Hand-over after the visit to a machining plant

They run turning and milling cells through the night. People still walk boxes of parts between machines and load the chucks by hand. They want a mobile manipulator: a collaborative robot arm on a self-driving base, with a flat load deck. With the other enquiries we plan for 300 a year.

**Arm**
- It handles 16 kg at 960 mm reach, with the part held at any angle, and returns to a point within 0.1 mm.
- Their grippers fit ISO 9409-1-50-4-M6 and use 24 V.
- Coolant splashes at the machines, so the arm needs IP54. IP20 will do for the base, which stays in dry aisles.

**Deck**
- It carries 350 kg and takes a whole 600 x 400 mm box beside the arm. It is at most 700 mm high.

**Getting about**
- It is at most 750 mm wide over everything, because of the doors, and can turn round in a 1.4 m aisle.
- It weighs at most 300 kg empty, because one hall is on an upper floor.
- It drives at 1.2 m/s fully loaded. Ramps are up to 5%, and the drive must not lose its grip where a ramp begins.
- It must not tip with the deck empty and the loaded arm stretched to any side.
- It runs four hours between charges, at 400 W on average.

**People**
- They walk past it all day. It must sense a person on every side and stop safely, to ISO 3691-4.

**Cost**
- Our works cost should stay under 25,000 euros.

**Who makes it**
- We are a mid-sized robot builder with machining, sheet metal, welding, coating, electronics and assembly. Within a day's drive are suppliers of forgings, plastic and rubber mouldings, extrusions, castings of every kind, gears, springs, printed parts and circuit boards.

## Design

The two halves pull against each other. The arm wants a heavy, stiff stand, while the doors and the upper floor want a small, light vehicle. I begin with the deck, because it fixes the length.

**Where the arm stands**

With the arm in the middle of a 1050 mm body, its 223 mm foot leaves two fields of about 413 mm. A 600 mm box would then have to lie across a 536 mm body and hang over the sides. I put the arm at one end, which leaves a rubber-covered field of 760 x 532 mm. The price is a tipping moment close to the rear wheels.

The load pulls with 16 x 9.81 = 157 N at 0.96 m, or 151 N m. With the links I estimate 278 N m at the shoulder. Stretched sideways, the arm tips the vehicle about a line some 0.13 m out from its own axis, so 278 - 520 N x 0.13 m = 210 N m is left. The other 199 kg resists with about 199 x 9.81 x 0.16 = 310 N m. Standing still, that holds without outriggers, and it makes weight low down useful. The 300 kg limit therefore lets me weld the chassis from plain S235 plate instead of paying for aluminium.

**Keeping the drive wheels down**

The vehicle must turn on the spot in a narrow aisle. Two driven wheels at mid-length do that with two motors; steered wheels would need more. Castors at both ends carry the arm's moment, which makes six contacts, and a rigid frame would hang its drive wheels at the foot of a ramp. Sprung drive wheels have to suit both an empty and a 350 kg deck, and they let the arm sway.

Instead, a rocker on each side joins the drive wheel to the front castor, and the rear castors are fast to the chassis. The pivot is 165 mm ahead of the wheel and 235 mm behind the castor, so the wheel takes about 235/400 = 59% of the rocker's load, and between 54 and 62% as the castor swivels. I estimate 530 N on a tyre empty and 1400 N loaded. The rocker's tail has 18 mm of travel each way in a slot of the rear wall, 370 mm from the pivot, which gives 2.8 degrees. That follows a change of slope of about 6.5%.

Each pivot pin is 25 mm C45 and stands out of two lugs. With the load shared evenly it carries 2400 N, and the arm stretched sideways can add 278 N m / 0.395 m = 700 N. At worst this acts 55 mm from the outer lug: 3100 N x 0.055 m = 170 N m, or 111 MPa.

The wheels are 190 mm. Two 45 N m gearmotors push with 2 x 45 / 0.095 = 947 N. The full 602 kg on a 5% ramp, with 2% for rolling, needs 413 N. At 900 degrees per second the speed is 1.49 m/s.

**What the joints must hold**

Any part angle means six axes. An error of 0.1 mm at 960 mm is 0.1 mrad. A planetary gear with 3 arcminutes of backlash would give 0.8 mm, so I take hollow strain wave units, 100 to 1, with frameless motors. An absolute 19-bit ring on each output resolves 0.012 mm at full reach.

| Joints | Needed | Motor x 100 x 75% | Reducer, average | Brake x 100 |
|---|---|---|---|---|
| J1, J2 | 278 N m at J2 | 322 | 281 | 400 |
| J3 | 129 N m | 180 | 140 | 200 |
| J4 to J6 | about 30 N m | 56 | 40, rated at 2000 rpm | 80 |

The shoulder and elbow needs are estimates. The wrist's is 157 N x 0.166 m = 26 N m, plus its own weight; a load whose centre lies well ahead of the flange uses up the rest. The shoulder reducer has almost nothing in hand, and at 2000 rpm it is rated for only 178 N m. The next size would swell the 162 mm housings and add weight up high. So the controller has to slow a stretched, loaded arm, and whether their cycle allows that is still to be asked.

The cost aim settles the family: three drive sizes serve six joints, and one round board outline serves all the drives. It also settles the housings. Each is a hollow tee, and milling it from a billet would turn most of the metal to chips. Die-casting tools for several shapes don't pay at 300 a year. I choose sand-cast A356 with cores, machined only at the ends. Barrel walls are 4 to 4.5 mm, with blended crotches and 2 mm of stock where a tool cuts.

The links are turned 6061 tube, 90 x 4 mm and 68 x 5 mm. The upper one sees 278 N m / 22,300 mm3 = 12 MPa, so stiffness decides there. Links and housings meet in a spigot with a ring of radial screws, and a stretched rubber band covers the screws. With an O-ring at each output and a gasket under each cap, that is the sealing above the foot. The foot itself stands on four pads, which would leave a 3 mm gap open to splashes. A 3.4 mm ring under its milled rim closes the gap, squeezed by 0.4 / 3.4 = 12%. The foot's screws get sealant under their heads, and a closed grommet in the arm plate, with sealant round the three cores, shuts the cable hole inside it. All these rubbers are NBR, since EPDM would swell in oily coolant. The caps are moulded, since seven per arm pay for their tools.

**Cabinet and deck**

A frame of 30 x 30 x 2 mm square tube carries the deck. I leave out a middle post so that the battery, the shelf over it and the 410 mm deep arm controller come out through a wide side door. The long rail then spans 683 mm with half the deck load: 1717 N x 0.683 / 8 = 147 N m. A full 600 x 400 mm box pushed to the deck's edge puts 2225 N on one rail, and 2225 N x (0.683 / 4 - 0.6 / 8) m = 213 N m. In a 2 mm tube with a screw hole near mid-span that would be about 180 MPa, too close for jolts to the 235 MPa at which S235 yields. So the long rails have a 3 mm wall, and the deck's screws sit within 70 mm of the posts. That leaves 213 N m / 2340 mm3 = 91 MPa at mid-span. The deck is 12 mm aluminium under a 3 mm mat. The arm stands on a 15 mm steel plate, level with the mat and screwed to the cross rails from below.

Panels, skirts and doors are laser cut and bent, because press tools would never pay back. A bonded aluminium skin stiffens each door. Of the vehicle's covers only those over the wheels are moulded, and one shape serves both sides.

**Cables, supply and stopping**

A 48 V pair and an EtherCAT cable rise through the foot and run from board to board. In each joint they pass through a 12 mm bore in a tube that turns with the output, which keeps them off the fast shaft. Nothing hangs outside. The 51.2 V, 40 Ah lithium iron phosphate battery sits under a sheet hood that carries the breaker, contactors, fuses and computer. Pulled out freely, its 22 kg would tip over the sill after 245 mm. A wire rope from its left handle to a lug on the cabinet floor stops it after about 165 mm. It is unhooked at the lug, through the left door, once a lift table is under the battery. Two fans blow in through filters, and the air leaves through the floor over the wheel drivers.

Seven stop buttons, two laser scanners and two contact edges report to a safety controller. The drives ramp down and brake, and after one second torque and supply are cut.

**Order of work**

Joints are built on the bench. The welded chassis gets its rockers, castors, wheel drivers and scanners, then the skirts, and the cabinet frame is screwed on top. Electrics, controller and battery follow, then arm plate, deck and doors. The arm goes up from the foot outward, with a band over each finished ring of screws, and the caps close last. Later, a drive board can be changed from under its cap. A rocker comes off only after its side skirt.

**Check against the brief**

- 16 kg at 960 mm (444 + 390 + 126 mm): not shown yet, and to be tested. With the load's centre at the tool face, holding takes an estimated 278 of the shoulder reducer's 281 N m and 129 of the elbow's 140, and the arm is slow there. Both moments must be worked out from the parts' masses; if either exceeds its reducer, that joint needs the next size. At any angle: missed. Pointing straight out, the tool face reaches only 444 + 390 + 108 = 942 mm, and turned back toward the arm 444 + 390 - 108 = 726 mm. A load whose centre lies well ahead of it overloads the wrist and, pointing outward, the shoulder reducer. Will that do for their parts, or shall I take links about 235 mm longer and larger drives, at more weight and cost and with less in hand against tipping?
- 0.1 mm return: to be tested.
- Tool face to ISO 9409-1-50-4-M6, with 24 V: met for grippers that draw up to 1 A; what theirs draw I have yet to ask. They centre in its 31.5 mm recess or, where they grip from outside, on its 63 mm pilot, which stands out by 8 mm.
- IP54 arm: to be tested. The foot's 3 mm gap is closed by a ring squeezed 12%, the cable hole inside it by a grommet, and bands and gaskets are NBR. IP20 base: to be tested; the vents are only 7 mm high, but the underside is open round the wheels.
- Deck for a 600 x 400 box: met, with a field of 760 x 532 mm. For 350 kg: met, with 91 of 235 MPa in the long rails. Height: met, 620 mm.
- Width: met, 677 mm over the side lasers. Turning circle: met, about 1.17 m.
- Mass: met on an estimate of 236 kg; 30 kg more would still pass.
- 1.2 m/s: met, 1.49 m/s. 5% ramps: met, about 6.5%.
- Tipping: met standing still, 310 against 210 N m. In motion it is open: J2's peak of 433 N m would leave some 365 N m, more than the 310. The controller must cap J2's torque while the arm is stretched, and the jolt of a brake that closes on the moving arm must be worked out; then to be tested in motion.
- Four hours: 2048 Wh x 0.9 / 400 W = 4.6 h with a new battery; to be tested. Once it has aged below 87% of its capacity it falls short and must be replaced.
- Sensing on every side: missed. The front scanner sees 270 degrees, but the skirts leave the rear one 194. A wedge beside each flank is watched only by the side lasers, which aren't safety devices. Both scanners must move to opposite corners, from where 270 degrees each cover all four sides; skirts, wheel covers and platforms change with them. ISO 3691-4 stays open until that is solved.
- Works cost: not costed, so the 25,000 euros aren't shown; every part and hour must be priced before release. The shared drives, sand castings, unsprung rockers and bent sheet serve it.

One more weak spot is mine. The arm joints have no hard stops, so their cables rely on the controller's limits. Each joint needs a stop that still allows its two turns, or the controller's limits must be proven safety-rated.

The model that follows still has its scanners in the middle of the ends. They, the joint stops, the moments at shoulder and elbow, the tipping in motion, the costing and the answers on the arm's reach and speed hold up the release.

design.py (build123d, millimetres) builds the pieces and their assembly, and ends with product, the parts list, where each made piece names the folder of its shop programs. Its other words: bodies: what moves as one, the first standing still; joins: how the copies of a body hold; joints: a tree, each at 0 in the pose drawn; stops: copies that meet at the end of a range; couples: gears, screws, belts and cables; rolls: how it runs on the floor; cables: drawn only; order: each copy with the way it comes from, and how far; show: about six seconds of the product at work; along: threaded on before the wire is fixed; carries: the load of its use; yearly: how many are made in a year; spec: the ratings, loads, sizes and flows of such a product; drives: what moves each axis; tools: tool points with their payload. Part 1 of 5:

FILE: design.py
"""Mobile manipulator: a differential-drive base, a cabinet with a load deck, and a six-axis 16 kg collaborative arm."""

from dataclasses import dataclass
from functools import cache
from math import asin, atan2, cos, degrees, hypot, pi, radians, sin, sqrt, tan

from build123d import *


# ---------------------------------------------------------------- standard sizes
PITCH = {3: 0.5, 4: 0.7, 5: 0.8, 6: 1, 8: 1.25, 10: 1.5}  # ISO metric coarse
TAP_DRILL = {3: 2.5, 4: 3.3, 5: 4.2, 6: 5, 8: 6.8, 10: 8.5}
CLEAR = {3: 3.4, 4: 4.5, 5: 5.5, 6: 6.6, 8: 9, 10: 11}  # ISO 273 medium
CAP_HEAD = {3: 5.5, 4: 7, 5: 8.5, 6: 10, 8: 13, 10: 16}  # ISO 4762
KEY = {3: 2.5, 4: 3, 5: 4, 6: 5, 8: 6, 10: 8}
SUNK_HEAD = 2.24  # ISO 10642 head over thread diameter
CLINCH_HOLE = 5.4  # self-clinching nuts M4
PANEL_HOLE = 22.3  # IEC 60947-5-1 control devices
LEAD_IN, CENTRE_DEPTH = 0.5, 2.6
EDGE_BREAK = 0.3  # chamfer on the cut edges of plates and panels that a hand meets, before coating; it isn't drawn
FLUSH = 0.1  # countersunk heads under a flat face
SLIP, SOCKET_PLAY = 0.01, 0.05  # off the radius of a pilot, and of a link's spigot

# ---------------------------------------------------------------- arm
ARM_X = -366
UPPER_ARM, FOREARM = 444, 390  # between the axes
SHOULDER_LEAN, FOREARM_DROP = 24.5, 36
JOINT_GAP = 2
BAND_T, BAND_UNDER = 1.5, 0.8
SINK = 0.3  # radial screw heads under the band's seat
CAST_STOCK = 2
RIM_DEPTH = 12  # thickened rim under a cap


@dataclass(frozen=True)
class Socket:
    """Where two links meet: a spigot in a bore, and a ring of countersunk screws under a rubber band."""
    r: float
    bore: float  # radius
    depth: float
    m: int  # screws
    count: int
    length: int
    rim: float  # of the spigot, which carries the threads


SHOULDER_SOCKET = Socket(r=76, bore=69, depth=14, m=5, count=10, length=16, rim=11)
ELBOW_SOCKET = Socket(r=62, bore=55, depth=14, m=5, count=8, length=16, rim=11)
WRIST_SOCKET = Socket(r=52, bore=45, depth=11, m=4, count=8, length=12, rim=7)
FOREARM_SOCKET = Socket(r=41, bore=35, depth=11, m=4, count=6, length=12, rim=6)


@dataclass(frozen=True)
class Brake:
    name: str
    d: float
    height: float
    shaft: float  # also the tail bearing's bore
    flats: float
    standoff: int


LARGE_BRAKE = Brake("Large", d=76, height=17, shaft=25, flats=23, standoff=20)
MEDIUM_BRAKE = Brake("Medium", d=66, height=17, shaft=25, flats=23, standoff=20)
SMALL_BRAKE = Brake("Small", d=56, height=12, shaft=20, flats=18.5, standoff=15)
BRAKE_FLANGE_D, BRAKE_FLANGE_T = 73, 3.5
BEARING_W, BEARING_RISE = 7, 12  # 6804 and 6805: width, and outside less bore
WAVE_ROOM, BEARING_LIP = 1, 1.5
RACEWAY_W, RACEWAY_DEPTH, BALLS_W = 2, 0.5, 1.8
TAIL_D, SHAFT_BORE = 18, 16  # rotor shaft
TUBE_D, TUBE_BORE, TUBE_COLLAR, TUBE_FLAT = 15, 12, (19, 1.5), (0.4, 5)  # centre tube
TUBE_BEARING_D, TUBE_BEARING_W = 24, 5  # 6802, at the tube's far end
POST_R, POST_ANGLES, POST_THREAD = 33, (60, 180, 300), 6  # standoffs
BOARD_D, BOARD_BORE, BOARD_T = 84, 17, 1.6
NOTCH_ANGLES, NOTCH_W, NOTCH_R = (0, 120, 240), 14, 36  # where leads pass the board's edge
TUBE_PLUGS, BRANCH_PLUGS = (23, 7), (27, 20)  # power at +y, the bus at -y
PLUG_H, PLUG_PITCH, MOUTH_Z = 11, 5, 3  # XT30 plugs, and the height of those that lie flat
MOTOR_PIN_R, BRAKE_PINS = 19.8, (26.7, 2)  # the motor's plug, and the brake's JST PH: radius and pitch
THERMISTOR_PLUG = (34.5, 92)  # JST SH: radius of its pins, and angle
FET_R, FET_H, GAP_PAD_T = 27, 1, 1  # the bridge, under the board
BRIDGE_T, BRIDGE_W, BRIDGE_R, BRIDGE_SCREWS = 3, 40, (23, 40, 56), [(51, -12), (51, 12)]  # heat bridge: its tip, web and heel
BLOCK_BAR, BLOCK_R, BLOCK_GRIP, BLOCK_SCREWS = 22, (23.5, 37), 15, [(41.2, -6), (41.2, 6)]  # the elbow's heat block: its tip and foot
RING_D, RING_T, OUTPUT_RING_T, READ_GAP = 36, 3, 5, 0.5  # encoder rings
SET_SCREW = 8  # M3, in the output ring
READER, READER_AT = (7, 9, 2), (-14.5, 0)
SUPPORT_LEG, SUPPORT_T, SUPPORT_WALL, SUPPORT_LIP = 8, 2.5, 2.5, 1  # cable support
SUPPORT_SEAT = TUBE_BEARING_D - 0.06
REDUCER_NOSE, PILOT = 4, 3  # the output stands out of its case; depth of the pilots
COLLAR = 6  # of the output flange, inside the slide ring
RING_FLANGE = 1.6  # the slide ring's edge, which shows in the joint gap
RING_PLAY, CORD, GROOVE_Z, GROOVE_W, GROOVE_DEPTH = 0.15, 2, 3.5, 2.5, 1.5  # the collar's O-ring, squeezed 17%


@dataclass(frozen=True)
class Drive:
    """A hollow strain wave unit and its frameless motor. z = 0 is the reducer's seat, +z points to the cap."""
    size: int
    flange_d: float
    flange_t: float
    pcd: float
    m: int
    body_d: float
    body_depth: float
    out_z: float
    out_d: float
    out_pcd: float
    out_count: int
    out_m: int
    in_z: float
    in_d: float
    in_pcd: float
    in_m: int
    shaft_d: float
    bore: float
    stator_d: float
    stack: float
    winding: float
    gap_d: float
    rotor_bore: float
    ring: float  # the housing's seat ring
    clamp: float  # the motor housing's flange
    collar_r: float
    web: float  # under the output screws
    out_screw: int
    brake: Brake
    board: str = "Drive board"
    lead: float = 2.2  # the motor's leads, and the pitch of their plug
    lead_pitch: float = 3.5
    nest: float = 0  # the tail bearing reaches so far in among the windings

    out_thread = property(lambda d: 1.5 * d.out_m)
    mouth_r = property(lambda d: d.flange_d / 2 + 1.5)
    clamp_r = property(lambda d: d.pcd / 2 + d.m + 0.5)
    stack_z = property(lambda d: d.in_z + 1)
    room_z = property(lambda d: d.stack_z + d.stack + d.winding + 1)
    bearing_z = property(lambda d: d.room_z + 0.5 - d.nest)
    back_z = property(lambda d: d.bearing_z + BEARING_W + WAVE_ROOM + BEARING_LIP)
    board_z = property(lambda d: d.back_z + BRAKE_FLANGE_T + d.brake.standoff)
    motor_ring_z = property(lambda d: d.board_z - READER[2] - READ_GAP - RING_T)
    output_ring_z = property(lambda d: d.board_z + BOARD_T + READER[2] + READ_GAP)
    tube_end_z = property(lambda d: d.board_z + BOARD_T + SUPPORT_LEG + TUBE_BEARING_W + 0.5)
    lead_hole = property(lambda d: d.winding + 1)
    lead_z = property(lambda d: d.room_z - d.lead_hole / 2)


SHOULDER_DRIVE = Drive(size=32, flange_d=147, flange_t=11, pcd=132, m=5, body_d=115, body_depth=32.5, out_z=25, out_d=97, out_pcd=72, out_count=12, out_m=5,
                       in_z=39.5, in_d=54, in_pcd=45, in_m=4, shaft_d=44, bore=36, stator_d=115, stack=25, winding=6.5, gap_d=87, rotor_bore=72,
                       ring=10, clamp=9, collar_r=71, web=5.5, out_screw=12, brake=LARGE_BRAKE, board="Shoulder drive board", lead=2.8, lead_pitch=6.2, nest=5)
ELBOW_DRIVE = Drive(size=25, flange_d=115, flange_t=9, pcd=102, m=4, body_d=90, body_depth=27.5, out_z=21, out_d=76, out_pcd=57, out_count=12, out_m=4,
                    in_z=33.5, in_d=42, in_pcd=35.5, in_m=3, shaft_d=35, bore=29, stator_d=85, stack=23, winding=5.5, gap_d=63, rotor_bore=51,
                    ring=9, clamp=7, collar_r=55.5, web=8, out_screw=12, brake=MEDIUM_BRAKE)
WRIST_DRIVE = Drive(size=20, flange_d=95, flange_t=8, pcd=84, m=3, body_d=74, body_depth=25.5, out_z=19, out_d=62, out_pcd=46, out_count=8, out_m=4,
                    in_z=31.5, in_d=34, in_pcd=27.5, in_m=3, shaft_d=26, bore=21, stator_d=70, stack=10, winding=5, gap_d=51, rotor_bore=40,
                    ring=7, clamp=5, collar_r=47, web=5, out_screw=10, brake=SMALL_BRAKE)
REDUCER_SCREWS, INPUT_SCREWS, INPUT_SCREW, INPUT_GRIP, INPUT_THREAD = 12, 6, 10, 6, 4.5
AIR_GAP, STATOR_RIM, ROTOR_OVER, MOTOR_WALL, STATOR_STOP, WINDING_ROOM = 0.6, 2.2, 2, 2.75, 1.2, 16.5


@dataclass(frozen=True)
class Cap:
    """A cap on a slanted seam, which crosses the joint's axis at top."""
    r: float
    top: float
    tilt: float
    height: float
    opening: float  # radius


SHOULDER_CAP = Cap(r=81, top=54, tilt=18, height=20, opening=72.5)
ELBOW_CAP = Cap(r=70, top=56, tilt=10, height=22, opening=61.5)
WRIST_CAP = Cap(r=54, top=43, tilt=15, height=21, opening=46.2)
CAP_WALL, CAP_TAPER, CAP_ROUND, CAP_SCREW_IN, CAP_SCREW_ANGLES = 2.5, 18, 14, 3.8, (0, 120, 240)
GASKET_T, GASKET_FITTED, CAP_THREAD = 1, 0.85, 8


@dataclass(frozen=True)
class Tee:
    """A joint housing: the barrel lies along z with its output end at -low, the branch along +x."""
    cap: Cap
    low: float
    wall: float
    blend: float
    socket: Socket
    drive: Drive

    r = property(lambda t: t.cap.r)
    reach = property(lambda t: t.r + 1 + t.socket.depth)
    seat_z = property(lambda t: t.drive.out_z - t.low)


SHOULDER_TEE = Tee(SHOULDER_CAP, low=80, wall=4.5, blend=12, socket=SHOULDER_SOCKET, drive=SHOULDER_DRIVE)
ELBOW_TEE = Tee(ELBOW_CAP, low=98, wall=4.5, blend=10, socket=ELBOW_SOCKET, drive=ELBOW_DRIVE)
LINK_TEE = Tee(ELBOW_CAP, low=72, wall=4.5, blend=12, socket=WRIST_SOCKET, drive=ELBOW_DRIVE)  # carried by the elbow's output
WRIST_1_TEE = Tee(WRIST_CAP, low=58, wall=4, blend=8, socket=FOREARM_SOCKET, drive=WRIST_DRIVE)
WRIST_TEE = Tee(WRIST_CAP, low=58, wall=4, blend=8, socket=WRIST_SOCKET, drive=WRIST_DRIVE)

FOOT_R, FOOT_H, FOOT_RIM, FOOT_RELIEF = 111.5, 124, 16, 3
FOOT_RING = (111, 107, 3.4)  # under the rim, outside the pads: its radii, and its thickness before it is squeezed
FOOT_NECK_R, FOOT_NECK_Z, FOOT_BULGE, FOOT_WALL = 79, 98, 320, 6
POCKET_R, POCKET_AT, POCKET_FLOOR = 22, 105, 20
FOOT_BOLT_R, FOOT_BOLT_ANGLES, FOOT_BOLT_GRIP, FOOT_BOLT_BORE = 98, (45, 135, 225, 315), 9.5, 17.5
DOWEL_D, DOWEL_SEAT, DOWEL_L, DOWEL_DEPTH, DOWEL_SLOT, DOWEL_ANGLES = 8, 7.98, 16, 10, 2, (35, 215)
UPPER_TUBE_R, UPPER_BORE_R, FOREARM_TUBE_R, FOREARM_BORE_R = 45, 41, 34, 29
LINK_COLLAR, FLARE_ANGLE, FLARE_BLEND = 7, 43, 30
UPPER_LENGTH = UPPER_ARM - SHOULDER_TEE.reach - ELBOW_TEE.reach
FOREARM_LENGTH = FOREARM - LINK_TEE.reach - WRIST_1_TEE.reach

TOOL_L, TOOL_R, TOOL_CHAMFER = 48, 52, 3
LIGHT_W, LIGHT_R, WINDOW_D, WINDOWS = 11, 54, 6, 8
TOOL_BOARD_D, TOOL_BOARD_Z, TOOL_SCREW_R, TOOL_CAVITY_R, TOOL_CAVITY_Z = 84, -21, 38, 33, -27
TOOL_SCREW_ANGLES = (0, 135, 225)
ISO_PCD, ISO_M, ISO_RECESS_D, ISO_RECESS, ISO_PIN, ISO_THREAD, ISO_PIN_DEPTH = 50, 6, 31.5, 6, 6, 9, 7  # ISO 9409-1-50-4-M6
ISO_PILOT_D, ISO_PILOT = 63, 8  # its outer pilot, and how far that stands out
TOOL_PORT_Z, TOOL_PORT_THREAD, PORT_SPOT = -30, 10, (14, 0.5)
PORT_THREADS, PORT_DRILLS, PORT_PITCH = (8, 10), (7.2, 9.2), 0.75  # the teach button's, and that of the socket, whose mouth is M8 x 1 to IEC 61076-2-104
PORT_WELL_R, PORT_WELL_D, PORT_WELL_DEPTH = 27.5, 10, 6  # from each port up into the room under the board
TOOL_POWER_AT, TOOL_PEGS, TOOL_BUS_AT = (13, -22.5), (10, 11, 1), (17.5, -6)  # pins of XT30 and JST GH; the XT30's pegs: ahead, apart, across
PORT_PLUGS_X, PORT_PINS_Y = (-8.5, 0.5, 9), 19  # JST SH on top of the board: tool power, tool signals, teach button

# ---------------------------------------------------------------- vehicle
HALF_L, HALF_W, FACET = 525, 268, 54
DECK_Z, DECK_UNDER, DECK_SPLIT = 620, 605, -240
DECK_T, MAT_INSET = 12, 2
SHEET_T = 2  # bent at an inside radius of one thickness
SEAM_X, SEAM = 443, 3.5  # where the end panels begin, and the gap to doors and side skirts
CABINET_Z, WHITE_LOW, WHITE_HIGH = 189, 233, 579
FIELD_X, FIELD_RUN, FIELD_RISE, SKIN_T = 217, 94, 88, 1.5  # the door skin's waist
VENT_Z, VENT_L, VENT_H = (328, 462), 192, 7
CONTROL_Z = {"stop": 536, "lamp": 472, "start": 419, "selector": 365}
SERVICE_Z = 410
SCREEN, SCREEN_Z = (290, 210), 420
LOCK_AT, LOCK_D, LOCK_FLATS = (371, 402), 19, 16
LASER_Z, LASER_REACH, LASER_W, LASER_H, LASER_SCREW, BRACKET_T = 528, 72, 54, 66, 18, 4
ANTENNA_AT, ANTENNA_D, ANTENNA_H = (-300, 128), 40, 6
ANTENNA_STUD = (16, 1, 22)  # thread, pitch and length

SKIRT_Z, SKIRT_Y, SKIRT_KINK = 36, 250, (325, 365)
SLOT_Z, REAR_SLOT_Z, SLOT_X = 140, 155, 228
TAB = 22  # the skirts' bottom flanges
SIDE_TAB_X, END_TAB_Y, FACET_TAB = (130, 310), 150, 44
BASE_STOP_X, BASE_STOP_Z, RESET_X, RESET_HOLE = 287, 90, 240, 19.2
PORT, PORT_Z = (116, 26), 104
CONTACTS, CONTACTS_Z = (90, 44), 84
LIGHT_T, LIGHT_LOW, LIGHT_DEPTH, LIGHT_RETURN = 12, 65, 8, 26
REAR_LIGHT_W, REAR_LIGHT_SIDE, REAR_LIGHT_END = 14, 452, 180
BUMPER_Z, BUMPER_H, BUMPER_T, BUMPER_X = 38, 18, 12, 346
BUMPER_LEAD = (16, 50)  # y and z of its hole in the skirt
COVER_R, COVER_SHOULDER, COVER_FACE_R, COVER_H, COVER_TOP, COVER_BOTTOM = 102, (95, 16), 61, 27, 92, -59
COVER_WALL, COVER_LUG, COVER_LUG_T, HUB_OPENING = 2.5, (114, 42), 3, 70
COVER_FILLET = 1.5  # in its inside corners; outside, one wall more

FLOOR_Z, FLOOR_T, PLATFORM_T, WALL_T = 38, 6, 8, 5
FLOOR_TOP = FLOOR_Z + FLOOR_T
WHEEL_D, WHEEL_W, WHEEL_Y = 190, 48, 220
AXLE_Z = WHEEL_D / 2
WELL_X, WELL_Y = 90, 150
CASTOR_X, CASTOR_Y, CASTOR_ROOM = 400, 165, 92
CASTOR_D, FRONT_CASTOR_D = 100, 80  # wheel diameter
CASTOR_W = 40  # tread width
CASTOR_H, FRONT_CASTOR_H = 128, 102  # total height, floor to plate top
CASTOR_PL = 100  # plate length
CASTOR_PW = 85  # plate width
CASTOR_PT = 4  # plate thickness
CASTOR_HX = 80  # bolt holes apart, along the plate's length
CASTOR_HY = 60  # bolt holes apart, along its width
CASTOR_HOLE = 9  # bolt hole
CASTOR_OFF = 38  # axle behind the swivel axis
CASTOR_HUB = 45  # hub length, between the fork's legs
CASTOR_AXLE = 10  # axle bolt
CASTOR_T = 3.5  # fork sheet thickness
CASTOR_RACE = 64  # diameter of the swivel bearing
CASTOR_RH = 10  # height of the swivel bearing
PLATFORM_TOP = CASTOR_H + PLATFORM_T
CROSS_X, WEB_Y, WEB_END = 200, 50, 512
SCANNER_X, SCANNER_W, SCANNER_Z, SCANNER_HOLES = 472, 80, 100, 56
PROW_X, PROW_Y = 418, 46
COLUMN_D, COLUMN_THREAD = 30, 14
LONG_COLUMNS = [(x, y) for x in (-175, 110) for y in (-115, 115)]
SHORT_COLUMNS = [(385, 0), (-392, -218), (-392, 218)]
# On each side a rocker shares its load between drive wheel and front castor; the rear castors, under the arm, are fast to the chassis. No wheel is sprung.
# A tyre bears 530 N empty and 1400 N with 350 kg on the deck, and stays down over a change of slope of 6.5%.
ROCKER_Y, ROCKER_T, ROCKER_RING, ROCKER_EYE = 178, 20, 60, 27
PIVOT_X, PIVOT_Z = 165, 85
TAIL_Z, TAIL_END, NOSE_END, NOSE_Z = (74, 102), -212, 355, 86
WALL_SLOT_Y, WALL_SLOT_Z = 160, (56, 120)  # in the cross walls; the rear one stops the rocker's tail both ways
PAD_T, PAD_ROOT = 10, 310  # the front castor's pad
HUB_D, HUB_Y = 40, (160, 216)
PIN_D, PIN_HEAD, BUSH_D, BUSH_L, BUSH_FLANGE, LUG_T, LUG_APART, WELD_PLAY = 25, (36, 5), 28, 20, 1.5, 8, 60, 0.4
LUG_Y = HUB_Y[0] - BUSH_FLANGE - WELD_PLAY  # the outer lug's outer face
GEAR_PILOT, GEAR_PCD, WHEEL_PCD, WHEEL_SEAT_Y = 80, 100, 50, 232
ARCH_X, ARCH_Y, ARCH_H = 48, (186, 249), 12  # over each tyre, in the cabinet

CABINET_FLOOR_T, TUBE, TUBE_WALL, RAIL_WALL = 5, 30, 2, 3  # the long rails have the thicker wall
FLOOR_WINDOW, FLOOR_WINDOW_X = (250, 210, 30), -20  # the cabinet's air leaves here, over the wheel drivers
RAIL_ACCESS = 14.5  # for the heads of the M8 screws that hold deck and arm plate from below
CABINET_TOP = CABINET_Z + CABINET_FLOOR_T
RAIL_Y, RAIL_Z = 229.5, DECK_UNDER - TUBE / 2
POST_X = (TUBE / 2 - SEAM_X, DECK_SPLIT - TUBE / 2, SEAM_X - TUBE / 2)
CROSS_RAIL_X = (*POST_X, 90)
ARM_PLATE_BOLTS, ARM_PLATE_THREAD = [(x, y) for x in POST_X[:2] for y in (-85, 0, 85)], 10  # blind, from below
DECK_BOLTS = [(x, y) for x in (-190, 370) for y in (-RAIL_Y, RAIL_Y)]
PANEL_SCREW_Z, RETURN_Y = (300, 500), 218
DOOR_X, DOOR_Y, DOOR_DEPTH = SEAM_X - SEAM, HALF_W - SKIN_T, 15
HINGE_X, HINGE_Y, HINGE_Z = -428.5, 259.8, (220, 510)
KEEPER, KEEPER_X, CAM_PLAY, GUSSET = (40, 20, 40), 418, 0.7, 100  # the door shuts on the keeper, and the lock's cam turns behind it
STAY_X, STAY_LUG, STAY_EYE, STAY_HOLE = -300, (13, 22), 15, 5
BAY_X, BAY_W, BAY_L, BAY_TOP = 235, 262, 390, 404
BAY_NOTCH = (10, 170)  # in its inner foot, where cables drop into the base
FAN, FAN_HOLES, FAN_PLATE_X, FILTER = 80, 71.5, 424, (92, 10)
LEAD_WAYS, LEAD_WAY_D = ((-182, 543), (58, 530)), 40  # y and z in the fan plate, for the leads of controls and fans
RISER_AT, RISER_D = (-300, 0), 60  # cable way from the cabinet to the base


@dataclass(frozen=True)
class Unit:
    """A bought box that stands on two feet, which run along y, with a screw at each end of them."""
    size: tuple
    m: int
    screws: int  # two of them lie on a diagonal
    at: tuple
    foot_t: float = 2

    foot = property(lambda u: 2.5 * u.m)
    holes = property(lambda u: [(i * (u.size[0] - u.foot) / 2, j * (u.size[1] + u.foot) / 2) for i, j in ((-1, -1), (1, 1), (-1, 1), (1, -1))[:u.screws]])


CONTROLLER = Unit((306, 410, 292), 5, 4, (-85, 0, CABINET_TOP), ARCH_H + 2)
BATTERY = Unit((240, 400, 190), 5, 2, (BAY_X, 0, CABINET_TOP))
HANDLE_D, HANDLE_W, HANDLE_REACH, HANDLE_Z = 10, 110, 28, 110  # at each end of the battery
COMPUTER = Unit((130, 150, 55), 4, 4, (180, -95, BAY_TOP))
SAFETY_CONTROLLER = Unit((90, 110, 75), 4, 2, (310, -115, BAY_TOP))
CONVERTER = Unit((96, 90, 38), 4, 2, (310, 5, BAY_TOP))
FUSE_BLOCK = Unit((90, 50, 32), 4, 2, (170, 35, BAY_TOP))
CONTROL_FUSES = Unit((32, 64, 30), 4, 2, (238, 42, BAY_TOP))
BREAKER = Unit((36, 80, 68), 4, 2, (335, 135, BAY_TOP))
CONTACTORS = [Unit((52, 56, 58), 4, 2, (x, 135, BAY_TOP)) for x in (160, 250)]
RESISTOR = Unit((60, 160, 30), 4, 2, (-375, -100, CABINET_TOP))
RADIO = Unit((60, 90, 28), 4, 2, (-350, 110, CABINET_TOP))
WHEEL_DRIVERS = [Unit((80, 140, 36), 4, 2, (x, 0, FLOOR_TOP)) for x in (-110, 110)]
INERTIAL = Unit((36, 40, 22), 4, 2, (175, 0, FLOOR_TOP))
CAMERA = Unit((36, 44, 24), 4, 2, (-175, 0, FLOOR_TOP))

UP = (Align.CENTER, Align.CENTER, Align.MIN)
DOWN = (Align.CENTER, Align.CENTER, Align.MAX)
FLIP = Rot(180, 0, 0)


# ---------------------------------------------------------------- sketches and features
def outline(corners, plane=Plane.XY):
    """A closed sketch. A corner's third number rounds it, or chamfers it if negative."""
    with BuildSketch(plane) as sketch:
        with BuildLine():
            Polyline(*[c[:2] for c in corners], close=True)
        make_face()
        for x, y, size in (c for c in corners if len(c) > 2 and c[2]):
            corner = sketch.vertices().sort_by_distance((x, y, 0))[0]
            fillet(corner, size) if size > 0 else chamfer(corner, -size)
    return sketch.sketch


def section(corners):
    """Half of a round piece, as (radius, z)."""
    return outline(corners, Plane.XZ)


def strip(line, plane=Plane.XY, t=SHEET_T, r=SHEET_T):
    """The edge of a bent sheet that lies to the left of the line."""
    ways = [(Vector(b) - Vector(a)).normalized() for a, b in zip(line, line[1:])]
    near, far = [], []
    for point, a, b in zip(line, [ways[0], *ways], [*ways, ways[-1]]):
        turn = a.cross(b).Z
        across = Vector(point) + Vector(-a.Y - b.Y, a.X + b.X) * (t / (1 + a.dot(b)))
        radii = (0, 0) if abs(turn) < 1e-6 else (r + t, r) if turn > 0 else (r, r + t)
        near.append((*point, radii[0]))
        far.append((across.X, across.Y, radii[1]))
    return outline(near + far[::-1], plane)


def around(r, angles, z=0.0):
    """Places on a circle: at the given angles, or so many evenly spaced, half a step off the x axis."""
    angles = [(k + 0.5) * 360 / angles for k in range(angles)] if isinstance(angles, int) else angles
    return [Rot(0, 0, a) * Pos(r, 0, z) for a in angles]


def radial(r, angles, z):
    """Places on a cylinder, each with its z pointing outward."""
    return [at * Rot(0, 90, 0) for at in around(r, angles, z)]


def drill(places, d, depth, pointed=False):
    with Locations(*places):
        Cylinder(d / 2, depth, align=DOWN, mode=Mode.SUBTRACT)
        if pointed:
            with Locations((0, 0, -depth)):
                Cone(0, d / 2, d / 2 / tan(radians(59)), align=DOWN, mode=Mode.SUBTRACT)


def tap(places, m, depth):
    """Blind threads, drilled three pitches deeper."""
    drill(places, m, depth)
    drill(places, TAP_DRILL[m], depth + 3 * PITCH[m])


def countersink(places, m, depth, sunk=0.0):
    """For ISO 10642 heads whose top lies at the places."""
    top = SUNK_HEAD * m / 2 + sunk
    drill(places, CLEAR[m], depth)
    with Locations(*[at * Pos(0, 0, sunk) for at in places]):
        Cone(CLEAR[m] / 2, top, top - CLEAR[m] / 2, align=DOWN, mode=Mode.SUBTRACT)


def ring(outer_d, inner_d, z0, z1):
    return section([(inner_d / 2, z0), (outer_d / 2, z0), (outer_d / 2, z1), (inner_d / 2, z1)])


def socket_screws(s):
    """In a socket's frame: z = 0 is its end face, and +z points to its mate."""
    return radial(s.r - BAND_T - SINK, s.count, -s.depth / 2)


def spigot_threads(s):
    return radial(s.bore, s.count, -s.depth / 2)


def cut_socket(s, at):
    """The band's seat, the H7 bore and the ring of countersunk holes."""
    axis, seat, side = Axis(at), s.r - BAND_T, at * Rot(0, 0, 100)
    revolve(side * ring(2 * s.r + 28, 2 * seat, -s.depth, 1), axis, mode=Mode.SUBTRACT)
    revolve(side * section([(0, -s.depth - 1), (s.bore, -s.depth - 1), (s.bore, -LEAD_IN), (s.bore + LEAD_IN, 0), (0, 0)]), axis, mode=Mode.SUBTRACT)
    countersink([at * p for p in socket_screws(s)], s.m, seat - s.bore + 1, SINK + 1)


# ---------------------------------------------------------------- arm: castings, links and covers
def seam(c):
    """The slanted face that a cap sits on; its x rises toward the branch."""
    return Pos(0, 0, c.top) * Rot(0, -c.tilt, 0)


def branch(t):
    """The socket at the end of a tee's branch; its x points to the cap."""
    return Plane(origin=(t.reach, 0, 0), x_dir=(0, 0, 1), z_dir=(1, 0, 0)).location


def cap_screws(c):
    """A hole that leans outward with the seam starts so much further in, and so stays in the middle of the rim."""
    radii = [c.r - CAP_SCREW_IN - max(0, cos(radians(a))) * (CAP_THREAD + 1) / 2 * sin(radians(c.tilt)) for a in CAP_SCREW_ANGLES]
    return [Pos(r * cos(radians(a)) / cos(radians(c.tilt)), r * sin(radians(a))) * Rot(0, 0, a) for r, a in zip(radii, CAP_SCREW_ANGLES)]


def tee_outside(t, low, reach, above=0.0):
    """Barrel and branch, blended, between the output end and the seam."""
    with BuildPart() as tee:
        Cylinder(t.r, 4 * t.r, rotation=(0, 0, 180))
        with BuildSketch(Plane.YZ):
            Circle(t.socket.r)
        extrude(amount=2 * t.r)
        fillet([e for e in tee.edges() if e.geom_type not in (GeomType.LINE, GeomType.CIRCLE)], t.blend)
        split(bisect_by=Plane.XY.offset(-low), keep=Keep.TOP)
        split(bisect_by=Plane.YZ.offset(reach), keep=Keep.BOTTOM)
        split(bisect_by=Plane(seam(t.cap)).offset(above), keep=Keep.BOTTOM)
    return tee.part


def cast_floor(t):
    """Where the cored room begins: behind the seat ring, or behind the link housing's floor."""
    return (t.drive.web - t.low - JOINT_GAP if t is LINK_TEE else t.seat_z + t.drive.ring) + CAST_STOCK


def tee_room(t):
    """The cored room of barrel and branch"""
    floor, bore = cast_floor(t), t.socket.bore - CAST_STOCK - 0.5
    with BuildPart() as room:
        with Locations((0, 0, floor)):
            Cylinder(t.r - t.wall, 3 * t.r, rotation=(0, 0, 180), align=UP)
        fillet(room.edges().sort_by(Axis.Z)[0], 2)
        split(bisect_by=Plane(seam(t.cap)).offset(-RIM_DEPTH), keep=Keep.BOTTOM)
        fillet(room.faces().sort_by(Axis.Z)[-1].edges(), 2.5)
        Cylinder(t.cap.opening, 2 * t.r, rotation=(0, 0, 180), align=UP)
        with BuildSketch(Plane.YZ):
            Circle(bore)
            split(bisect_by=Plane.XZ.offset(-floor - 2), keep=Keep.BOTTOM)
        extrude(amount=t.r)
        with BuildSketch(Plane.YZ.offset(t.r)):
            Circle(bore)
        extrude(amount=t.r)
    return room.part


def drive_seat(t):
    """The machined mouth, the H7 bore for the reducer and the two faces of the seat ring"""
    d, back = t.drive, t.seat_z + t.drive.ring
    return [(0, -t.low), (d.mouth_r + LEAD_IN, -t.low), (d.mouth_r, LEAD_IN - t.low), (d.mouth_r, t.seat_z), (d.body_d / 2, t.seat_z, -LEAD_IN), (d.body_d / 2, back),
            (d.clamp_r + 0.5, back), (d.clamp_r + 0.5, back + CAST_STOCK + 1), (0, back + CAST_STOCK + 1)]


def output_side(d):
    """The collar that runs in the slide ring, with its O-ring's groove, and the pilot on the reducer's output, in the frame of the socket it belongs to"""
    top, root = JOINT_GAP + COLLAR, d.collar_r - GROOVE_DEPTH
    return [(d.collar_r, GROOVE_Z), (root, GROOVE_Z), (root, GROOVE_Z + GROOVE_W), (d.collar_r, GROOVE_Z + GROOVE_W),
            (d.collar_r, top, -LEAD_IN), (d.body_d / 2 + 1, top), (d.body_d / 2 + 1, JOINT_GAP + PILOT), (d.out_d / 2 + SLIP, JOINT_GAP + PILOT, -LEAD_IN),
            (d.out_d / 2 + SLIP, JOINT_GAP), (TUBE_D / 2 + SLIP, JOINT_GAP, -LEAD_IN)]


def output_screws(d):
    return around(d.out_pcd / 2, d.out_count, JOINT_GAP - d.web)


def joint_housing(t):
    with BuildPart() as housing:
        add(tee_outside(t, t.low, t.reach))
        add(tee_room(t), mode=Mode.SUBTRACT)
        revolve(section(drive_seat(t)), Axis.Z, mode=Mode.SUBTRACT)
        drill([at * FLIP for at in around(t.drive.pcd / 2, REDUCER_SCREWS, t.seat_z)], CLEAR[t.drive.m], t.drive.ring + 1)
        cut_socket(t.socket, branch(t))
        tap([seam(t.cap) * at for at in cap_screws(t.cap)], 3, CAP_THREAD)
    return housing.part


@cache
def make_shoulder_housing():
    return joint_housing(SHOULDER_TEE)


@cache
def make_elbow_housing():
    return joint_housing(ELBOW_TEE)


@cache
def make_wrist_1_housing():
    return joint_housing(WRIST_1_TEE)


@cache
def make_wrist_housing():
    return joint_housing(WRIST_TEE)


LINK_FACE = Pos(0, 0, -LINK_TEE.low) * FLIP  # the link housing's end, toward the elbow drive
LINK_SPOT_R = ELBOW_DRIVE.out_pcd / 2 + 6  # the floor is faced for the screw heads


@cache
def make_link_housing():
    t, d = LINK_TEE, ELBOW_DRIVE
    with BuildPart() as housing:
        add(tee_outside(t, t.low, t.reach))
        revolve(LINK_FACE * section([(d.collar_r, 0), *output_side(d), (TUBE_D / 2 + SLIP, 0)]), Axis.Z)
        add(tee_room(t), mode=Mode.SUBTRACT)
        drill([Pos(0, 0, cast_floor(t))], 2 * LINK_SPOT_R, CAST_STOCK)
        drill([Pos(0, 0, cast_floor(t))], TUBE_D + 2 * SLIP, d.web + CAST_STOCK)
        drill([LINK_FACE * at * FLIP for at in output_screws(d)], CLEAR[d.out_m], d.web)
        cut_socket(t.socket, branch(t))
        tap([seam(t.cap) * at for at in cap_screws(t.cap)], 3, CAP_THREAD)
    return housing.part


def cap_dome(c, inset):
    """The cap's outside, or the room inside it."""
    slope, height = tan(radians(CAP_TAPER)), c.height - inset
    r = c.r - inset / cos(radians(CAP_TAPER))
    long = c.r / cos(radians(c.tilt)) - c.r
    with BuildPart() as dome:
        for z in (0, height):
            with BuildSketch(Plane.XY.offset(z)):
                Ellipse(r + long - z * slope, r - z * slope, rotation=180)
        loft(ruled=True)
        fillet(dome.edges().sort_by(Axis.Z)[-1], CAP_ROUND - inset)
    return dome.part


def cap_pockets(c, width, z, draft=1.5):
    """U-shaped pockets for the screws, open to the cap's edge."""
    with BuildPart() as pockets:
        with BuildSketch(Plane.XY.offset(z)):
            with Locations(*[at * Pos(6, 0) for at in cap_screws(c)]):
                SlotCenterToCenter(12, width)
        extrude(amount=c.height + 2, taper=-draft)
    return pockets.part


def cap_room(c):
    with BuildPart() as room:
        add(cap_dome(c, CAP_WALL))
        add(cap_pockets(c, 10.4, -1), mode=Mode.SUBTRACT)
    return room.part


def joint_cap(c):
    with BuildPart() as cap:
        add(cap_dome(c, 0))
        add(cap_room(c), mode=Mode.SUBTRACT)
        add(cap_pockets(c, 6.4, CAP_WALL), mode=Mode.SUBTRACT)
        drill([at * Pos(0, 0, CAP_WALL) for at in cap_screws(c)], CLEAR[3], CAP_WALL)
    return cap.part


@cache
def make_shoulder_cap():
    return joint_cap(SHOULDER_CAP)


@cache
def make_elbow_cap():
    return joint_cap(ELBOW_CAP)


@cache
def make_wrist_cap():
    return joint_cap(WRIST_CAP)


def cap_gasket(c):
    stretch = 1 / cos(radians(c.tilt))
    with BuildPart() as gasket:
        with BuildSketch():
            Ellipse(c.r * stretch, c.r)
            Ellipse(c.opening * stretch, c.opening, mode=Mode.SUBTRACT)
            with Locations(*cap_screws(c)):
                Circle(CLEAR[3] / 2, mode=Mode.SUBTRACT)
        extrude(amount=GASKET_T)
    return gasket.part


@cache
def make_shoulder_gasket():
    return cap_gasket(SHOULDER_CAP)


@cache
def make_elbow_gasket():
    return cap_gasket(ELBOW_CAP)


@cache
def make_wrist_gasket():
    return cap_gasket(WRIST_CAP)


def sealing_band(s):
    """Stretched 1 to 2% over the joining screws, between two shoulders. It is drawn as moulded, into its seat; fitted, it stands out by as much"""
    inner, low, high = s.r - BAND_T - BAND_UNDER, 0.2 - s.depth, -0.1
    middle, draft = (low + high) / 2, 0.1
    with BuildPart() as band:
        revolve(section([(inner + draft, low), (s.r - draft, low), (s.r, middle), (s.r - draft, high), (inner + draft, high), (inner, middle)]), Axis.Z)
    return band.part


@cache
def make_shoulder_band():
    return sealing_band(SHOULDER_SOCKET)


@cache
def make_elbow_band():
    return sealing_band(ELBOW_SOCKET)


@cache
def make_wrist_band():
    return sealing_band(WRIST_SOCKET)


@cache
def make_forearm_band():
    return sealing_band(FOREARM_SOCKET)


def foot_bell(inset, low, top):
    """The foot's flared outside, or the room inside it."""
    neck = FOOT_NECK_R - inset
    throat = SHOULDER_SOCKET.bore - CAST_STOCK - 0.5 if inset else neck - 1
    with BuildPart() as bell:
        with BuildSketch(Plane.XZ):
            with BuildLine():
                RadiusArc((FOOT_R - inset - 0.5, FOOT_RIM), (neck, FOOT_NECK_Z), -FOOT_BULGE)
                Polyline((neck, FOOT_NECK_Z), (throat, FOOT_H - SHOULDER_SOCKET.depth - 2), (throat - 0.5, top), (0, top), (0, low), (FOOT_R - inset, low), (FOOT_R - inset - 0.5, FOOT_RIM))
            make_face()
        revolve(axis=Axis.Z)
    return bell.part


POCKET_LEAN = FOOT_H * tan(radians(2))


def foot_pockets():
    with BuildPart() as pocket:
        revolve(section([(0, 0), (POCKET_R - 1, 0, 3), (POCKET_R - 1 + POCKET_LEAN, FOOT_H), (0, FOOT_H)]), Axis.Z)
    return [at * pocket.part for at in around(POCKET_AT, FOOT_BOLT_ANGLES, POCKET_FLOOR)]


def foot_sole(stock):
    return section([(0, -stock), (FOOT_RING[1] - 1, -stock), (FOOT_RING[1] - 0.8, FOOT_RELIEF), (0, FOOT_RELIEF)])


def foot_casting(stock=0.0):
    """The bell with its four bolt pockets, and a pad under each."""
    with BuildPart() as bosses:
        with Locations(*around(POCKET_AT, FOOT_BOLT_ANGLES, -stock)):
            Cone(POCKET_R + FOOT_WALL, POCKET_R + FOOT_WALL + POCKET_LEAN, FOOT_H, align=UP)
    with BuildPart() as pads:
        add(bosses.part)
        revolve(foot_sole(stock), Axis.Z, mode=Mode.INTERSECT)
    with BuildPart() as room:
        add(foot_bell(FOOT_WALL, 0, FOOT_H + stock))
        add(bosses.part, mode=Mode.SUBTRACT)
    with BuildPart() as foot:
        add(foot_bell(0, FOOT_RELIEF - stock, FOOT_H + stock))
        add(room.part, mode=Mode.SUBTRACT)
        add(pads.part)
        add(foot_pockets(), mode=Mode.SUBTRACT)
    return foot.part


@cache
def make_foot():
    with BuildPart() as foot:
        add(foot_casting())
        cut_socket(SHOULDER_SOCKET, Pos(0, 0, FOOT_H))
        bolts = around(FOOT_BOLT_R, FOOT_BOLT_ANGLES, POCKET_FLOOR)
        drill(bolts, CLEAR[10], POCKET_FLOOR)
        drill(bolts, FOOT_BOLT_BORE, POCKET_FLOOR - FOOT_BOLT_GRIP)
        hole, slot = around(FOOT_BOLT_R, DOWEL_ANGLES)
        drill([hole * FLIP], DOWEL_D, DOWEL_DEPTH)
        with BuildSketch():
            with Locations(slot):
                SlotCenterToCenter(DOWEL_SLOT, DOWEL_D)
        extrude(amount=DOWEL_DEPTH, mode=Mode.SUBTRACT)
    return foot.part


@cache
def make_foot_ring():
    """Closes the gap under the foot's rim, where it is squeezed 12%."""
    outer, inner, thickness = FOOT_RING
    with BuildPart() as seal:
        revolve(ring(2 * outer, 2 * inner, 0, thickness), Axis.Z)
    return seal.part


def link_end(s, tube_r, bore_r):
    """Spigot, collar and flare at one end of a link, outside and inside, from the end face inward."""
    slope, rim = tan(radians(FLARE_ANGLE)), s.bore - s.rim
    collar = min(LINK_COLLAR, (s.r - tube_r) / 2)
    outside = [(s.bore - SOCKET_PLAY, -s.depth, -LEAD_IN), (s.bore - SOCKET_PLAY, 0), (s.r, 0, -LEAD_IN), (s.r, collar, 3), (tube_r, collar + (s.r - tube_r) / slope, min(FLARE_BLEND, 2 * (s.r - tube_r)))]
    inside = [(rim, -s.depth, -LEAD_IN)]
    if rim > bore_r:
        start = collar + (s.r - rim) / slope - 9
        inside += [(rim, start), (bore_r, start + (rim - bore_r) / slope)]
    return outside, inside


def link_tube(near, far, length, tube_r, bore_r):
    (out_a, in_a), (out_b, in_b) = link_end(near, tube_r, bore_r), link_end(far, tube_r, bore_r)
    turned = lambda corners: [(c[0], length - c[1], *c[2:]) for c in corners]
    with BuildPart() as link:
        revolve(section(out_a + turned(out_b[::-1] + in_b) + in_a[::-1]), Axis.Z)
        drill(spigot_threads(near), near.m, near.rim + 1)
        drill([Pos(0, 0, length) * FLIP * at for at in spigot_threads(far)], far.m, far.rim + 1)
    return link.part


@cache
def make_upper_arm():
    return link_tube(SHOULDER_SOCKET, ELBOW_SOCKET, UPPER_LENGTH, UPPER_TUBE_R, UPPER_BORE_R)


@cache
def make_forearm():
    return link_tube(WRIST_SOCKET, FOREARM_SOCKET, FOREARM_LENGTH, FOREARM_TUBE_R, FOREARM_BORE_R)


TOOL_FACE = Pos(0, 0, -TOOL_L) * FLIP
LIGHT_Z = -WRIST_SOCKET.depth - LIGHT_W
TOOL_WINDOWS = radial(WRIST_SOCKET.r - BAND_T, WINDOWS, LIGHT_Z + LIGHT_W / 2)
TOOL_PORTS = radial(TOOL_R - PORT_SPOT[1], (270, 90), TOOL_PORT_Z)  # the teach button and the M8 socket
TOOL_WELLS = around(PORT_WELL_R, (270, 90), TOOL_CAVITY_Z)
TOOL_PORT_DEPTH = TOOL_R - PORT_SPOT[1] - PORT_WELL_R - PORT_WELL_D / 4


@cache
def make_tool_flange():
    s, seat = WRIST_SOCKET, WRIST_SOCKET.r - BAND_T
    with BuildPart() as flange:
        revolve(section([(0, TOOL_CAVITY_Z), (TOOL_CAVITY_R, TOOL_CAVITY_Z), (TOOL_CAVITY_R, TOOL_BOARD_Z), (s.bore - 1, TOOL_BOARD_Z), (s.bore - 1, -s.depth - 1),
                         (s.bore, -s.depth - 1), (s.bore, 0, -LEAD_IN), (seat, 0, -LEAD_IN), (seat, LIGHT_Z), (TOOL_R, LIGHT_Z), (TOOL_R, ISO_PILOT - TOOL_L, -TOOL_CHAMFER), (ISO_PILOT_D / 2, ISO_PILOT - TOOL_L), (ISO_PILOT_D / 2, -TOOL_L, -LEAD_IN),
                         (ISO_RECESS_D / 2, -TOOL_L, -LEAD_IN), (ISO_RECESS_D / 2, ISO_RECESS - TOOL_L), (0, ISO_RECESS - TOOL_L)]), Axis.Z)
        countersink(socket_screws(s), s.m, seat - s.bore + 1, 2 * SINK)
        drill(TOOL_WINDOWS, WINDOW_D, seat - s.bore + 2)
        drill([at * Pos(0, 0, 1) for at in TOOL_PORTS], PORT_SPOT[0], 1)
        drill(TOOL_WELLS, PORT_WELL_D, PORT_WELL_DEPTH, pointed=True)
        for at, m, core in zip(TOOL_PORTS, PORT_THREADS, PORT_DRILLS):
            drill([at], m, TOOL_PORT_THREAD)
            drill([at], core, TOOL_PORT_DEPTH, pointed=True)
        tap(around(TOOL_SCREW_R, TOOL_SCREW_ANGLES, TOOL_BOARD_Z), 3, POST_THREAD)
        tap([TOOL_FACE * at for at in around(ISO_PCD / 2, 4)], ISO_M, ISO_THREAD)
        drill([TOOL_FACE * Pos(ISO_PCD / 2, 0)], ISO_PIN, ISO_PIN_DEPTH)
    return flange.part


@cache
def make_light_ring():
    bore = WRIST_SOCKET.r - BAND_T + 0.05
    with BuildPart() as light:
        revolve(section([(bore, LIGHT_Z), (LIGHT_R, LIGHT_Z, -1), (LIGHT_R, LIGHT_Z + LIGHT_W, -1), (bore, LIGHT_Z + LIGHT_W)]), Axis.Z)
    return light.part


# ---------------------------------------------------------------- arm: made pieces inside the joints
def output_flange(d, s):
    dish = s.bore - s.rim
    with BuildPart() as flange:
        revolve(section([(TUBE_D / 2 + SLIP, JOINT_GAP - d.web, -LEAD_IN), (dish, JOINT_GAP - d.web), (dish, -s.depth), (s.bore - SOCKET_PLAY, -s.depth, -LEAD_IN),
                         (s.bore - SOCKET_PLAY, 0), (d.collar_r, 0), *output_side(d)]), Axis.Z)
        drill([at * FLIP for at in output_screws(d)], CLEAR[d.out_m], d.web)
        drill(spigot_threads(s), s.m, s.rim + 1)
    return flange.part


@cache
def make_shoulder_output_flange():
    return output_flange(SHOULDER_DRIVE, SHOULDER_SOCKET)


@cache
def make_wrist_output_flange():
    return output_flange(WRIST_DRIVE, WRIST_SOCKET)


def slide_ring(d, edge_r):
    """Pressed into the housing's mouth, and of the same metal, so that the fit holds warm or cold; the output's O-ring runs in it."""
    bore, end, seat = d.collar_r + RING_PLAY, -d.out_z, d.mouth_r + 0.045
    with BuildPart() as seal:
        revolve(section([(bore, end - RING_FLANGE, -0.8), (edge_r, end - RING_FLANGE), (edge_r, end), (seat, end), (seat, end + COLLAR, -LEAD_IN), (bore, end + COLLAR)]), Axis.Z)
    return seal.part


@cache
def make_shoulder_slide_ring():
    return slide_ring(SHOULDER_DRIVE, SHOULDER_SOCKET.r + 3)


@cache
def make_elbow_slide_ring():
    return slide_ring(ELBOW_DRIVE, ELBOW_CAP.r - 0.5)


@cache
def make_wrist_slide_ring():
    return slide_ring(WRIST_DRIVE, WRIST_SOCKET.r)


def lead_hole(d):
    return radial(d.stator_d / 2 + MOTOR_WALL, NOTCH_ANGLES[1:2], d.lead_z)


def bridge_at(d):
    return Rot(0, 0, NOTCH_ANGLES[1]) * Pos(0, 0, d.back_z)


def bridge_screws(d, z=0.0):
    return [bridge_at(d) * Pos(x, y, z) for x, y in (BRIDGE_SCREWS if d is SHOULDER_DRIVE else BLOCK_SCREWS)]


def motor_housing(d):
    """Centred on the reducer's body; it carries the stator, the tail bearing, the brake and the board."""
    body, bearing = d.body_d / 2 + SLIP, (d.brake.shaft + BEARING_RISE) / 2 + SLIP
    stator, barrel, shoulder, step = min(d.stator_d / 2 + 0.025, body), d.stator_d / 2 + MOTOR_WALL, d.stack_z + d.stack, d.body_depth + 1
    back, room = barrel - 1, stator - STATOR_STOP
    outer_step, inner_step = ([(d.body_d / 2 + MOTOR_WALL, step + 3), (barrel, step + 3)], [(stator, step, -LEAD_IN), (body, step)]) if stator < body else ([], [])
    with BuildPart() as housing:
        revolve(section([(body, d.ring, -LEAD_IN), (d.clamp_r, d.ring), (d.clamp_r, d.ring + d.clamp, -LEAD_IN), (d.body_d / 2 + MOTOR_WALL, d.ring + d.clamp),
                         *outer_step, (barrel, d.back_z - 1), (back, d.back_z),
                         (bearing - 2.5, d.back_z), (bearing - 2.5, d.back_z - BEARING_LIP), (bearing, d.back_z - BEARING_LIP), (bearing, d.bearing_z, -LEAD_IN),
                         (room, d.bearing_z), (room, shoulder), (stator, shoulder), *inner_step]), Axis.Z)
        if d.nest:
            revolve(ring(2 * room, 2 * (room - WINDING_ROOM), d.bearing_z, d.room_z), Axis.Z, mode=Mode.SUBTRACT)
            drill(bridge_screws(d), 3, d.back_z - d.room_z)
        elif d is ELBOW_DRIVE:
            tap(bridge_screws(d), 3, POST_THREAD)
        drill(around(d.pcd / 2, REDUCER_SCREWS, d.ring + d.clamp), d.m, d.clamp)
        tap(around(POST_R, POST_ANGLES, d.back_z), 3, POST_THREAD)
        drill(lead_hole(d), d.lead_hole, MOTOR_WALL + 2)
    return housing.part


@cache
def make_shoulder_motor_housing():
    return motor_housing(SHOULDER_DRIVE)


@cache
def make_elbow_motor_housing():
    return motor_housing(ELBOW_DRIVE)


@cache
def make_wrist_motor_housing():
    return motor_housing(WRIST_DRIVE)


def hub_end(d):
    return d.stack_z + d.stack + ROTOR_OVER


def flats_z(d):
    return d.back_z + 2


def rotor_shaft(d):
    """Screwed to the wave generator; it carries the magnets, the tail bearing, the brake's disc on two flats, and the motor's encoder ring, which is pressed lightly up to a shoulder and pulled to change the brake."""
    hub, journal, front, tail = d.rotor_bore / 2 - 0.015, d.brake.shaft / 2 + 0.003, d.in_z - PILOT, d.motor_ring_z + RING_T
    free, seat = d.brake.shaft / 2 - 0.02, TAIL_D / 2 + 0.015
    with BuildPart() as shaft:
        revolve(section([(d.in_d / 2 + SLIP, front, -LEAD_IN), (hub + 2, front), (hub + 2, d.stack_z - ROTOR_OVER), (hub, d.stack_z - ROTOR_OVER), (hub, hub_end(d), -LEAD_IN),
                         (journal + 0.7, hub_end(d)), (journal + 0.7, d.bearing_z), (journal, d.bearing_z), (journal, d.bearing_z + BEARING_W), (free, d.bearing_z + BEARING_W + 0.5),
                         (free, d.motor_ring_z), (seat, d.motor_ring_z), (seat, tail, -0.3), (SHAFT_BORE / 2, tail), (SHAFT_BORE / 2, d.in_z), (d.in_d / 2 + SLIP, d.in_z)]), Axis.Z)
        screws = around(d.in_pcd / 2, INPUT_SCREWS, hub_end(d))
        drill(screws, CLEAR[d.in_m], hub_end(d) - d.in_z)
        drill(screws, CAP_HEAD[d.in_m] + 0.4, hub_end(d) - d.in_z - INPUT_GRIP)
        with Locations(*around(d.brake.flats / 2 + 5, (0, 180), flats_z(d))):
            Box(10, 30, 40, align=UP, mode=Mode.SUBTRACT)
    return shaft.part


@cache
def make_shoulder_rotor_shaft():
    return rotor_shaft(SHOULDER_DRIVE)


@cache
def make_elbow_rotor_shaft():
    return rotor_shaft(ELBOW_DRIVE)


@cache
def make_wrist_rotor_shaft():
    return rotor_shaft(WRIST_DRIVE)

def centre_tube(d):
    """Bonded into the output up to its collar. The seats of encoder ring and bearing are turned in one cut; the ring's screw bears on a flat."""
    r, low, collar = TUBE_D / 2 - 0.005, -d.out_z - d.web, TUBE_COLLAR[1] - d.out_z
    with BuildPart() as tube:
        revolve(section([(TUBE_BORE / 2, low), (r, low, -0.3), (r, -d.out_z), (TUBE_COLLAR[0] / 2, -d.out_z), (TUBE_COLLAR[0] / 2, collar), (r, collar),
                         (r, d.tube_end_z, -0.3), (TUBE_BORE / 2, d.tube_end_z)]), Axis.Z)
        with Locations((TUBE_D / 2 - TUBE_FLAT[0], 0, d.output_ring_z + OUTPUT_RING_T / 2)):
            Box(2, TUBE_D, TUBE_FLAT[1], align=(Align.MIN, Align.CENTER, Align.CENTER), mode=Mode.SUBTRACT)
    return tube.part


@cache
def make_shoulder_centre_tube():
    return centre_tube(SHOULDER_DRIVE)


@cache
def make_elbow_centre_tube():
    return centre_tube(ELBOW_DRIVE)


@cache
def make_wrist_centre_tube():
    return centre_tube(WRIST_DRIVE)


def support_room():
    """The bearing's seat, and the way through its lip."""
    seat, top = SUPPORT_SEAT / 2, SUPPORT_LEG + TUBE_BEARING_W
    return section([(0, SUPPORT_LEG), (seat, SUPPORT_LEG), (seat, top), (seat - 1.3, top), (seat - 1.4, top + SUPPORT_LIP), (0, top + SUPPORT_LIP)])


@cache
def make_cable_support():
    """A three-legged spider on the board that holds the bearing of the centre tube's far end; it finds its place on the tube before its screws are tightened."""
    boss = TUBE_BEARING_D / 2 + SUPPORT_WALL
    with BuildPart() as support:
        with BuildSketch(Plane.XY.offset(SUPPORT_LEG)):
            Circle(boss)
            with Locations(*around(POST_R / 2, POST_ANGLES)):
                SlotCenterToCenter(POST_R, 7.4)
        extrude(amount=SUPPORT_T)
        with Locations((0, 0, SUPPORT_LEG + SUPPORT_T)):
            Cone(boss, boss - 0.2, TUBE_BEARING_W + SUPPORT_LIP - SUPPORT_T, align=UP)
        revolve(support_room(), Axis.Z, mode=Mode.SUBTRACT)
        with Locations(*around(POST_R, POST_ANGLES)):
            Cone(3.1, 3.4, SUPPORT_LEG, align=UP)
            Cone(CLEAR[3] / 2 + 0.1, CLEAR[3] / 2, SUPPORT_LEG + SUPPORT_T, align=UP, mode=Mode.SUBTRACT)
    return support.part


BRIDGE_TOP = BRAKE_FLANGE_T + LARGE_BRAKE.standoff - FET_H - GAP_PAD_T


@cache
def make_heat_bridge():
    """Leads the heat of a shoulder board's six transistors past the brake into the motor housing."""
    (tip, web, heel), under = BRIDGE_R, BRIDGE_TOP - BRIDGE_T
    with BuildPart() as bridge:
        extrude(strip([(tip, under), (web, under), (web, 0), (heel, 0)], Plane.XZ, BRIDGE_T, BRIDGE_T + 1), amount=BRIDGE_W / 2, both=True)
        drill([Pos(x, y, BRIDGE_T) for x, y in BRIDGE_SCREWS], CLEAR[3], BRIDGE_T)
    return bridge.part


@cache
def make_heat_block():
    """Does the same for the elbow, whose motor housing has no room for the bridge's heel."""
    (tip, foot), back, under = BLOCK_R, BLOCK_R[0] + BLOCK_BAR, BRIDGE_TOP - BRIDGE_T
    with BuildPart() as block:
        extrude(section([(foot, 0), (back, 0), (back, BRIDGE_TOP), (tip, BRIDGE_TOP), (tip, under), (foot, under)]), amount=BRIDGE_W / 2, both=True)
        drill(spots(BLOCK_SCREWS, BRIDGE_TOP), CLEAR[3], BRIDGE_TOP)
        drill(spots(BLOCK_SCREWS, BRIDGE_TOP), CAP_HEAD[3] + 0.5, BRIDGE_TOP - BLOCK_GRIP)
    return block.part


def drive_board():
    with BuildPart() as board:
        with BuildSketch():
            Circle(BOARD_D / 2)
            Circle(BOARD_BORE / 2, mode=Mode.SUBTRACT)
            with Locations(*around(POST_R, POST_ANGLES)):
                Circle(1.6, mode=Mode.SUBTRACT)
            with Locations(*around(NOTCH_R + 10, NOTCH_ANGLES)):
                RectangleRounded(20, NOTCH_W, 3, mode=Mode.SUBTRACT)
        extrude(amount=BOARD_T)
    return board.part


@cache
def make_shoulder_drive_board():
    """J1 and J2, which are fed through the centre tube."""
    return drive_board()


@cache
def make_drive_board():
    """J3 to J6, which are fed from the branch."""
    return drive_board()


@cache
def make_tool_board():
    with BuildPart() as board:
        with BuildSketch():
            Circle(TOOL_BOARD_D / 2)
            Circle(BOARD_BORE / 2, mode=Mode.SUBTRACT)
            with Locations(*around(TOOL_SCREW_R, TOOL_SCREW_ANGLES)):
                Circle(1.6, mode=Mode.SUBTRACT)
            with Locations(*[(TOOL_POWER_AT[0] - TOOL_PEGS[0], TOOL_POWER_AT[1] + j * TOOL_PEGS[1] / 2) for j in (-1, 1)]):
                Circle(TOOL_PEGS[2] / 2, mode=Mode.SUBTRACT)
        extrude(amount=BOARD_T)
    return board.part


# ---------------------------------------------------------------- arm: bought parts
@cache
def make_reducer_case(d):
    nose, out = REDUCER_NOSE - d.out_z, d.out_d / 2 + 0.4
    with BuildPart() as case:
        revolve(section([(out, nose), (d.body_d / 2, nose, -0.8), (d.body_d / 2, -d.flange_t), (d.flange_d / 2, -d.flange_t), (d.flange_d / 2, 0), (d.body_d / 2, 0),
                         (d.body_d / 2, d.body_depth, -0.8), (d.shaft_d / 2 + 0.4, d.body_depth), (d.shaft_d / 2 + 0.4, -2), (out, -2)]), Axis.Z)
        drill(around(d.pcd / 2, REDUCER_SCREWS), CLEAR[d.m], d.flange_t)
    return case.part


@cache
def make_reducer_output(d):
    with BuildPart() as output:
        revolve(section([(d.shaft_d / 2 + 0.4, -d.out_z), (d.out_d / 2, -d.out_z, -LEAD_IN), (d.out_d / 2, -2.3), (d.shaft_d / 2 + 0.4, -2.3)]), Axis.Z)
        drill([at * FLIP for at in around(d.out_pcd / 2, d.out_count, -d.out_z)], d.out_m, d.out_thread)
    return output.part


@cache
def make_wave_generator(d):
    with BuildPart() as shaft:
        revolve(section([(d.bore / 2, 1 - d.out_z), (d.shaft_d / 2, 1 - d.out_z), (d.shaft_d / 2, d.body_depth + 0.4), (d.in_d / 2, d.body_depth + 0.4),
                         (d.in_d / 2, d.in_z, -0.3), (d.bore / 2, d.in_z)]), Axis.Z)
        drill(around(d.in_pcd / 2, INPUT_SCREWS, d.in_z), d.in_m, INPUT_THREAD)
    return shaft.part


@cache
def make_stator(d):
    with BuildPart() as stator:
        revolve(ring(d.stator_d, d.gap_d, d.stack_z, d.stack_z + d.stack), Axis.Z)
        with Locations(*around(d.gap_d / 2, 18, d.stack_z)):
            Box(2.4, 1.2, d.stack, align=UP, mode=Mode.SUBTRACT)
    return stator.part


@cache
def make_windings(d):
    inner, outer = d.gap_d / 2 + 1.3, d.stator_d / 2 - STATOR_RIM
    with BuildPart() as windings:
        for z, end in ((d.stack_z, d.stack_z - d.winding), (d.stack_z + d.stack, d.stack_z + d.stack + d.winding)):
            revolve(section([(inner, z), (outer, z), (outer, end, -1.5), (inner, end, -1.5)]), Axis.Z)
    return windings.part
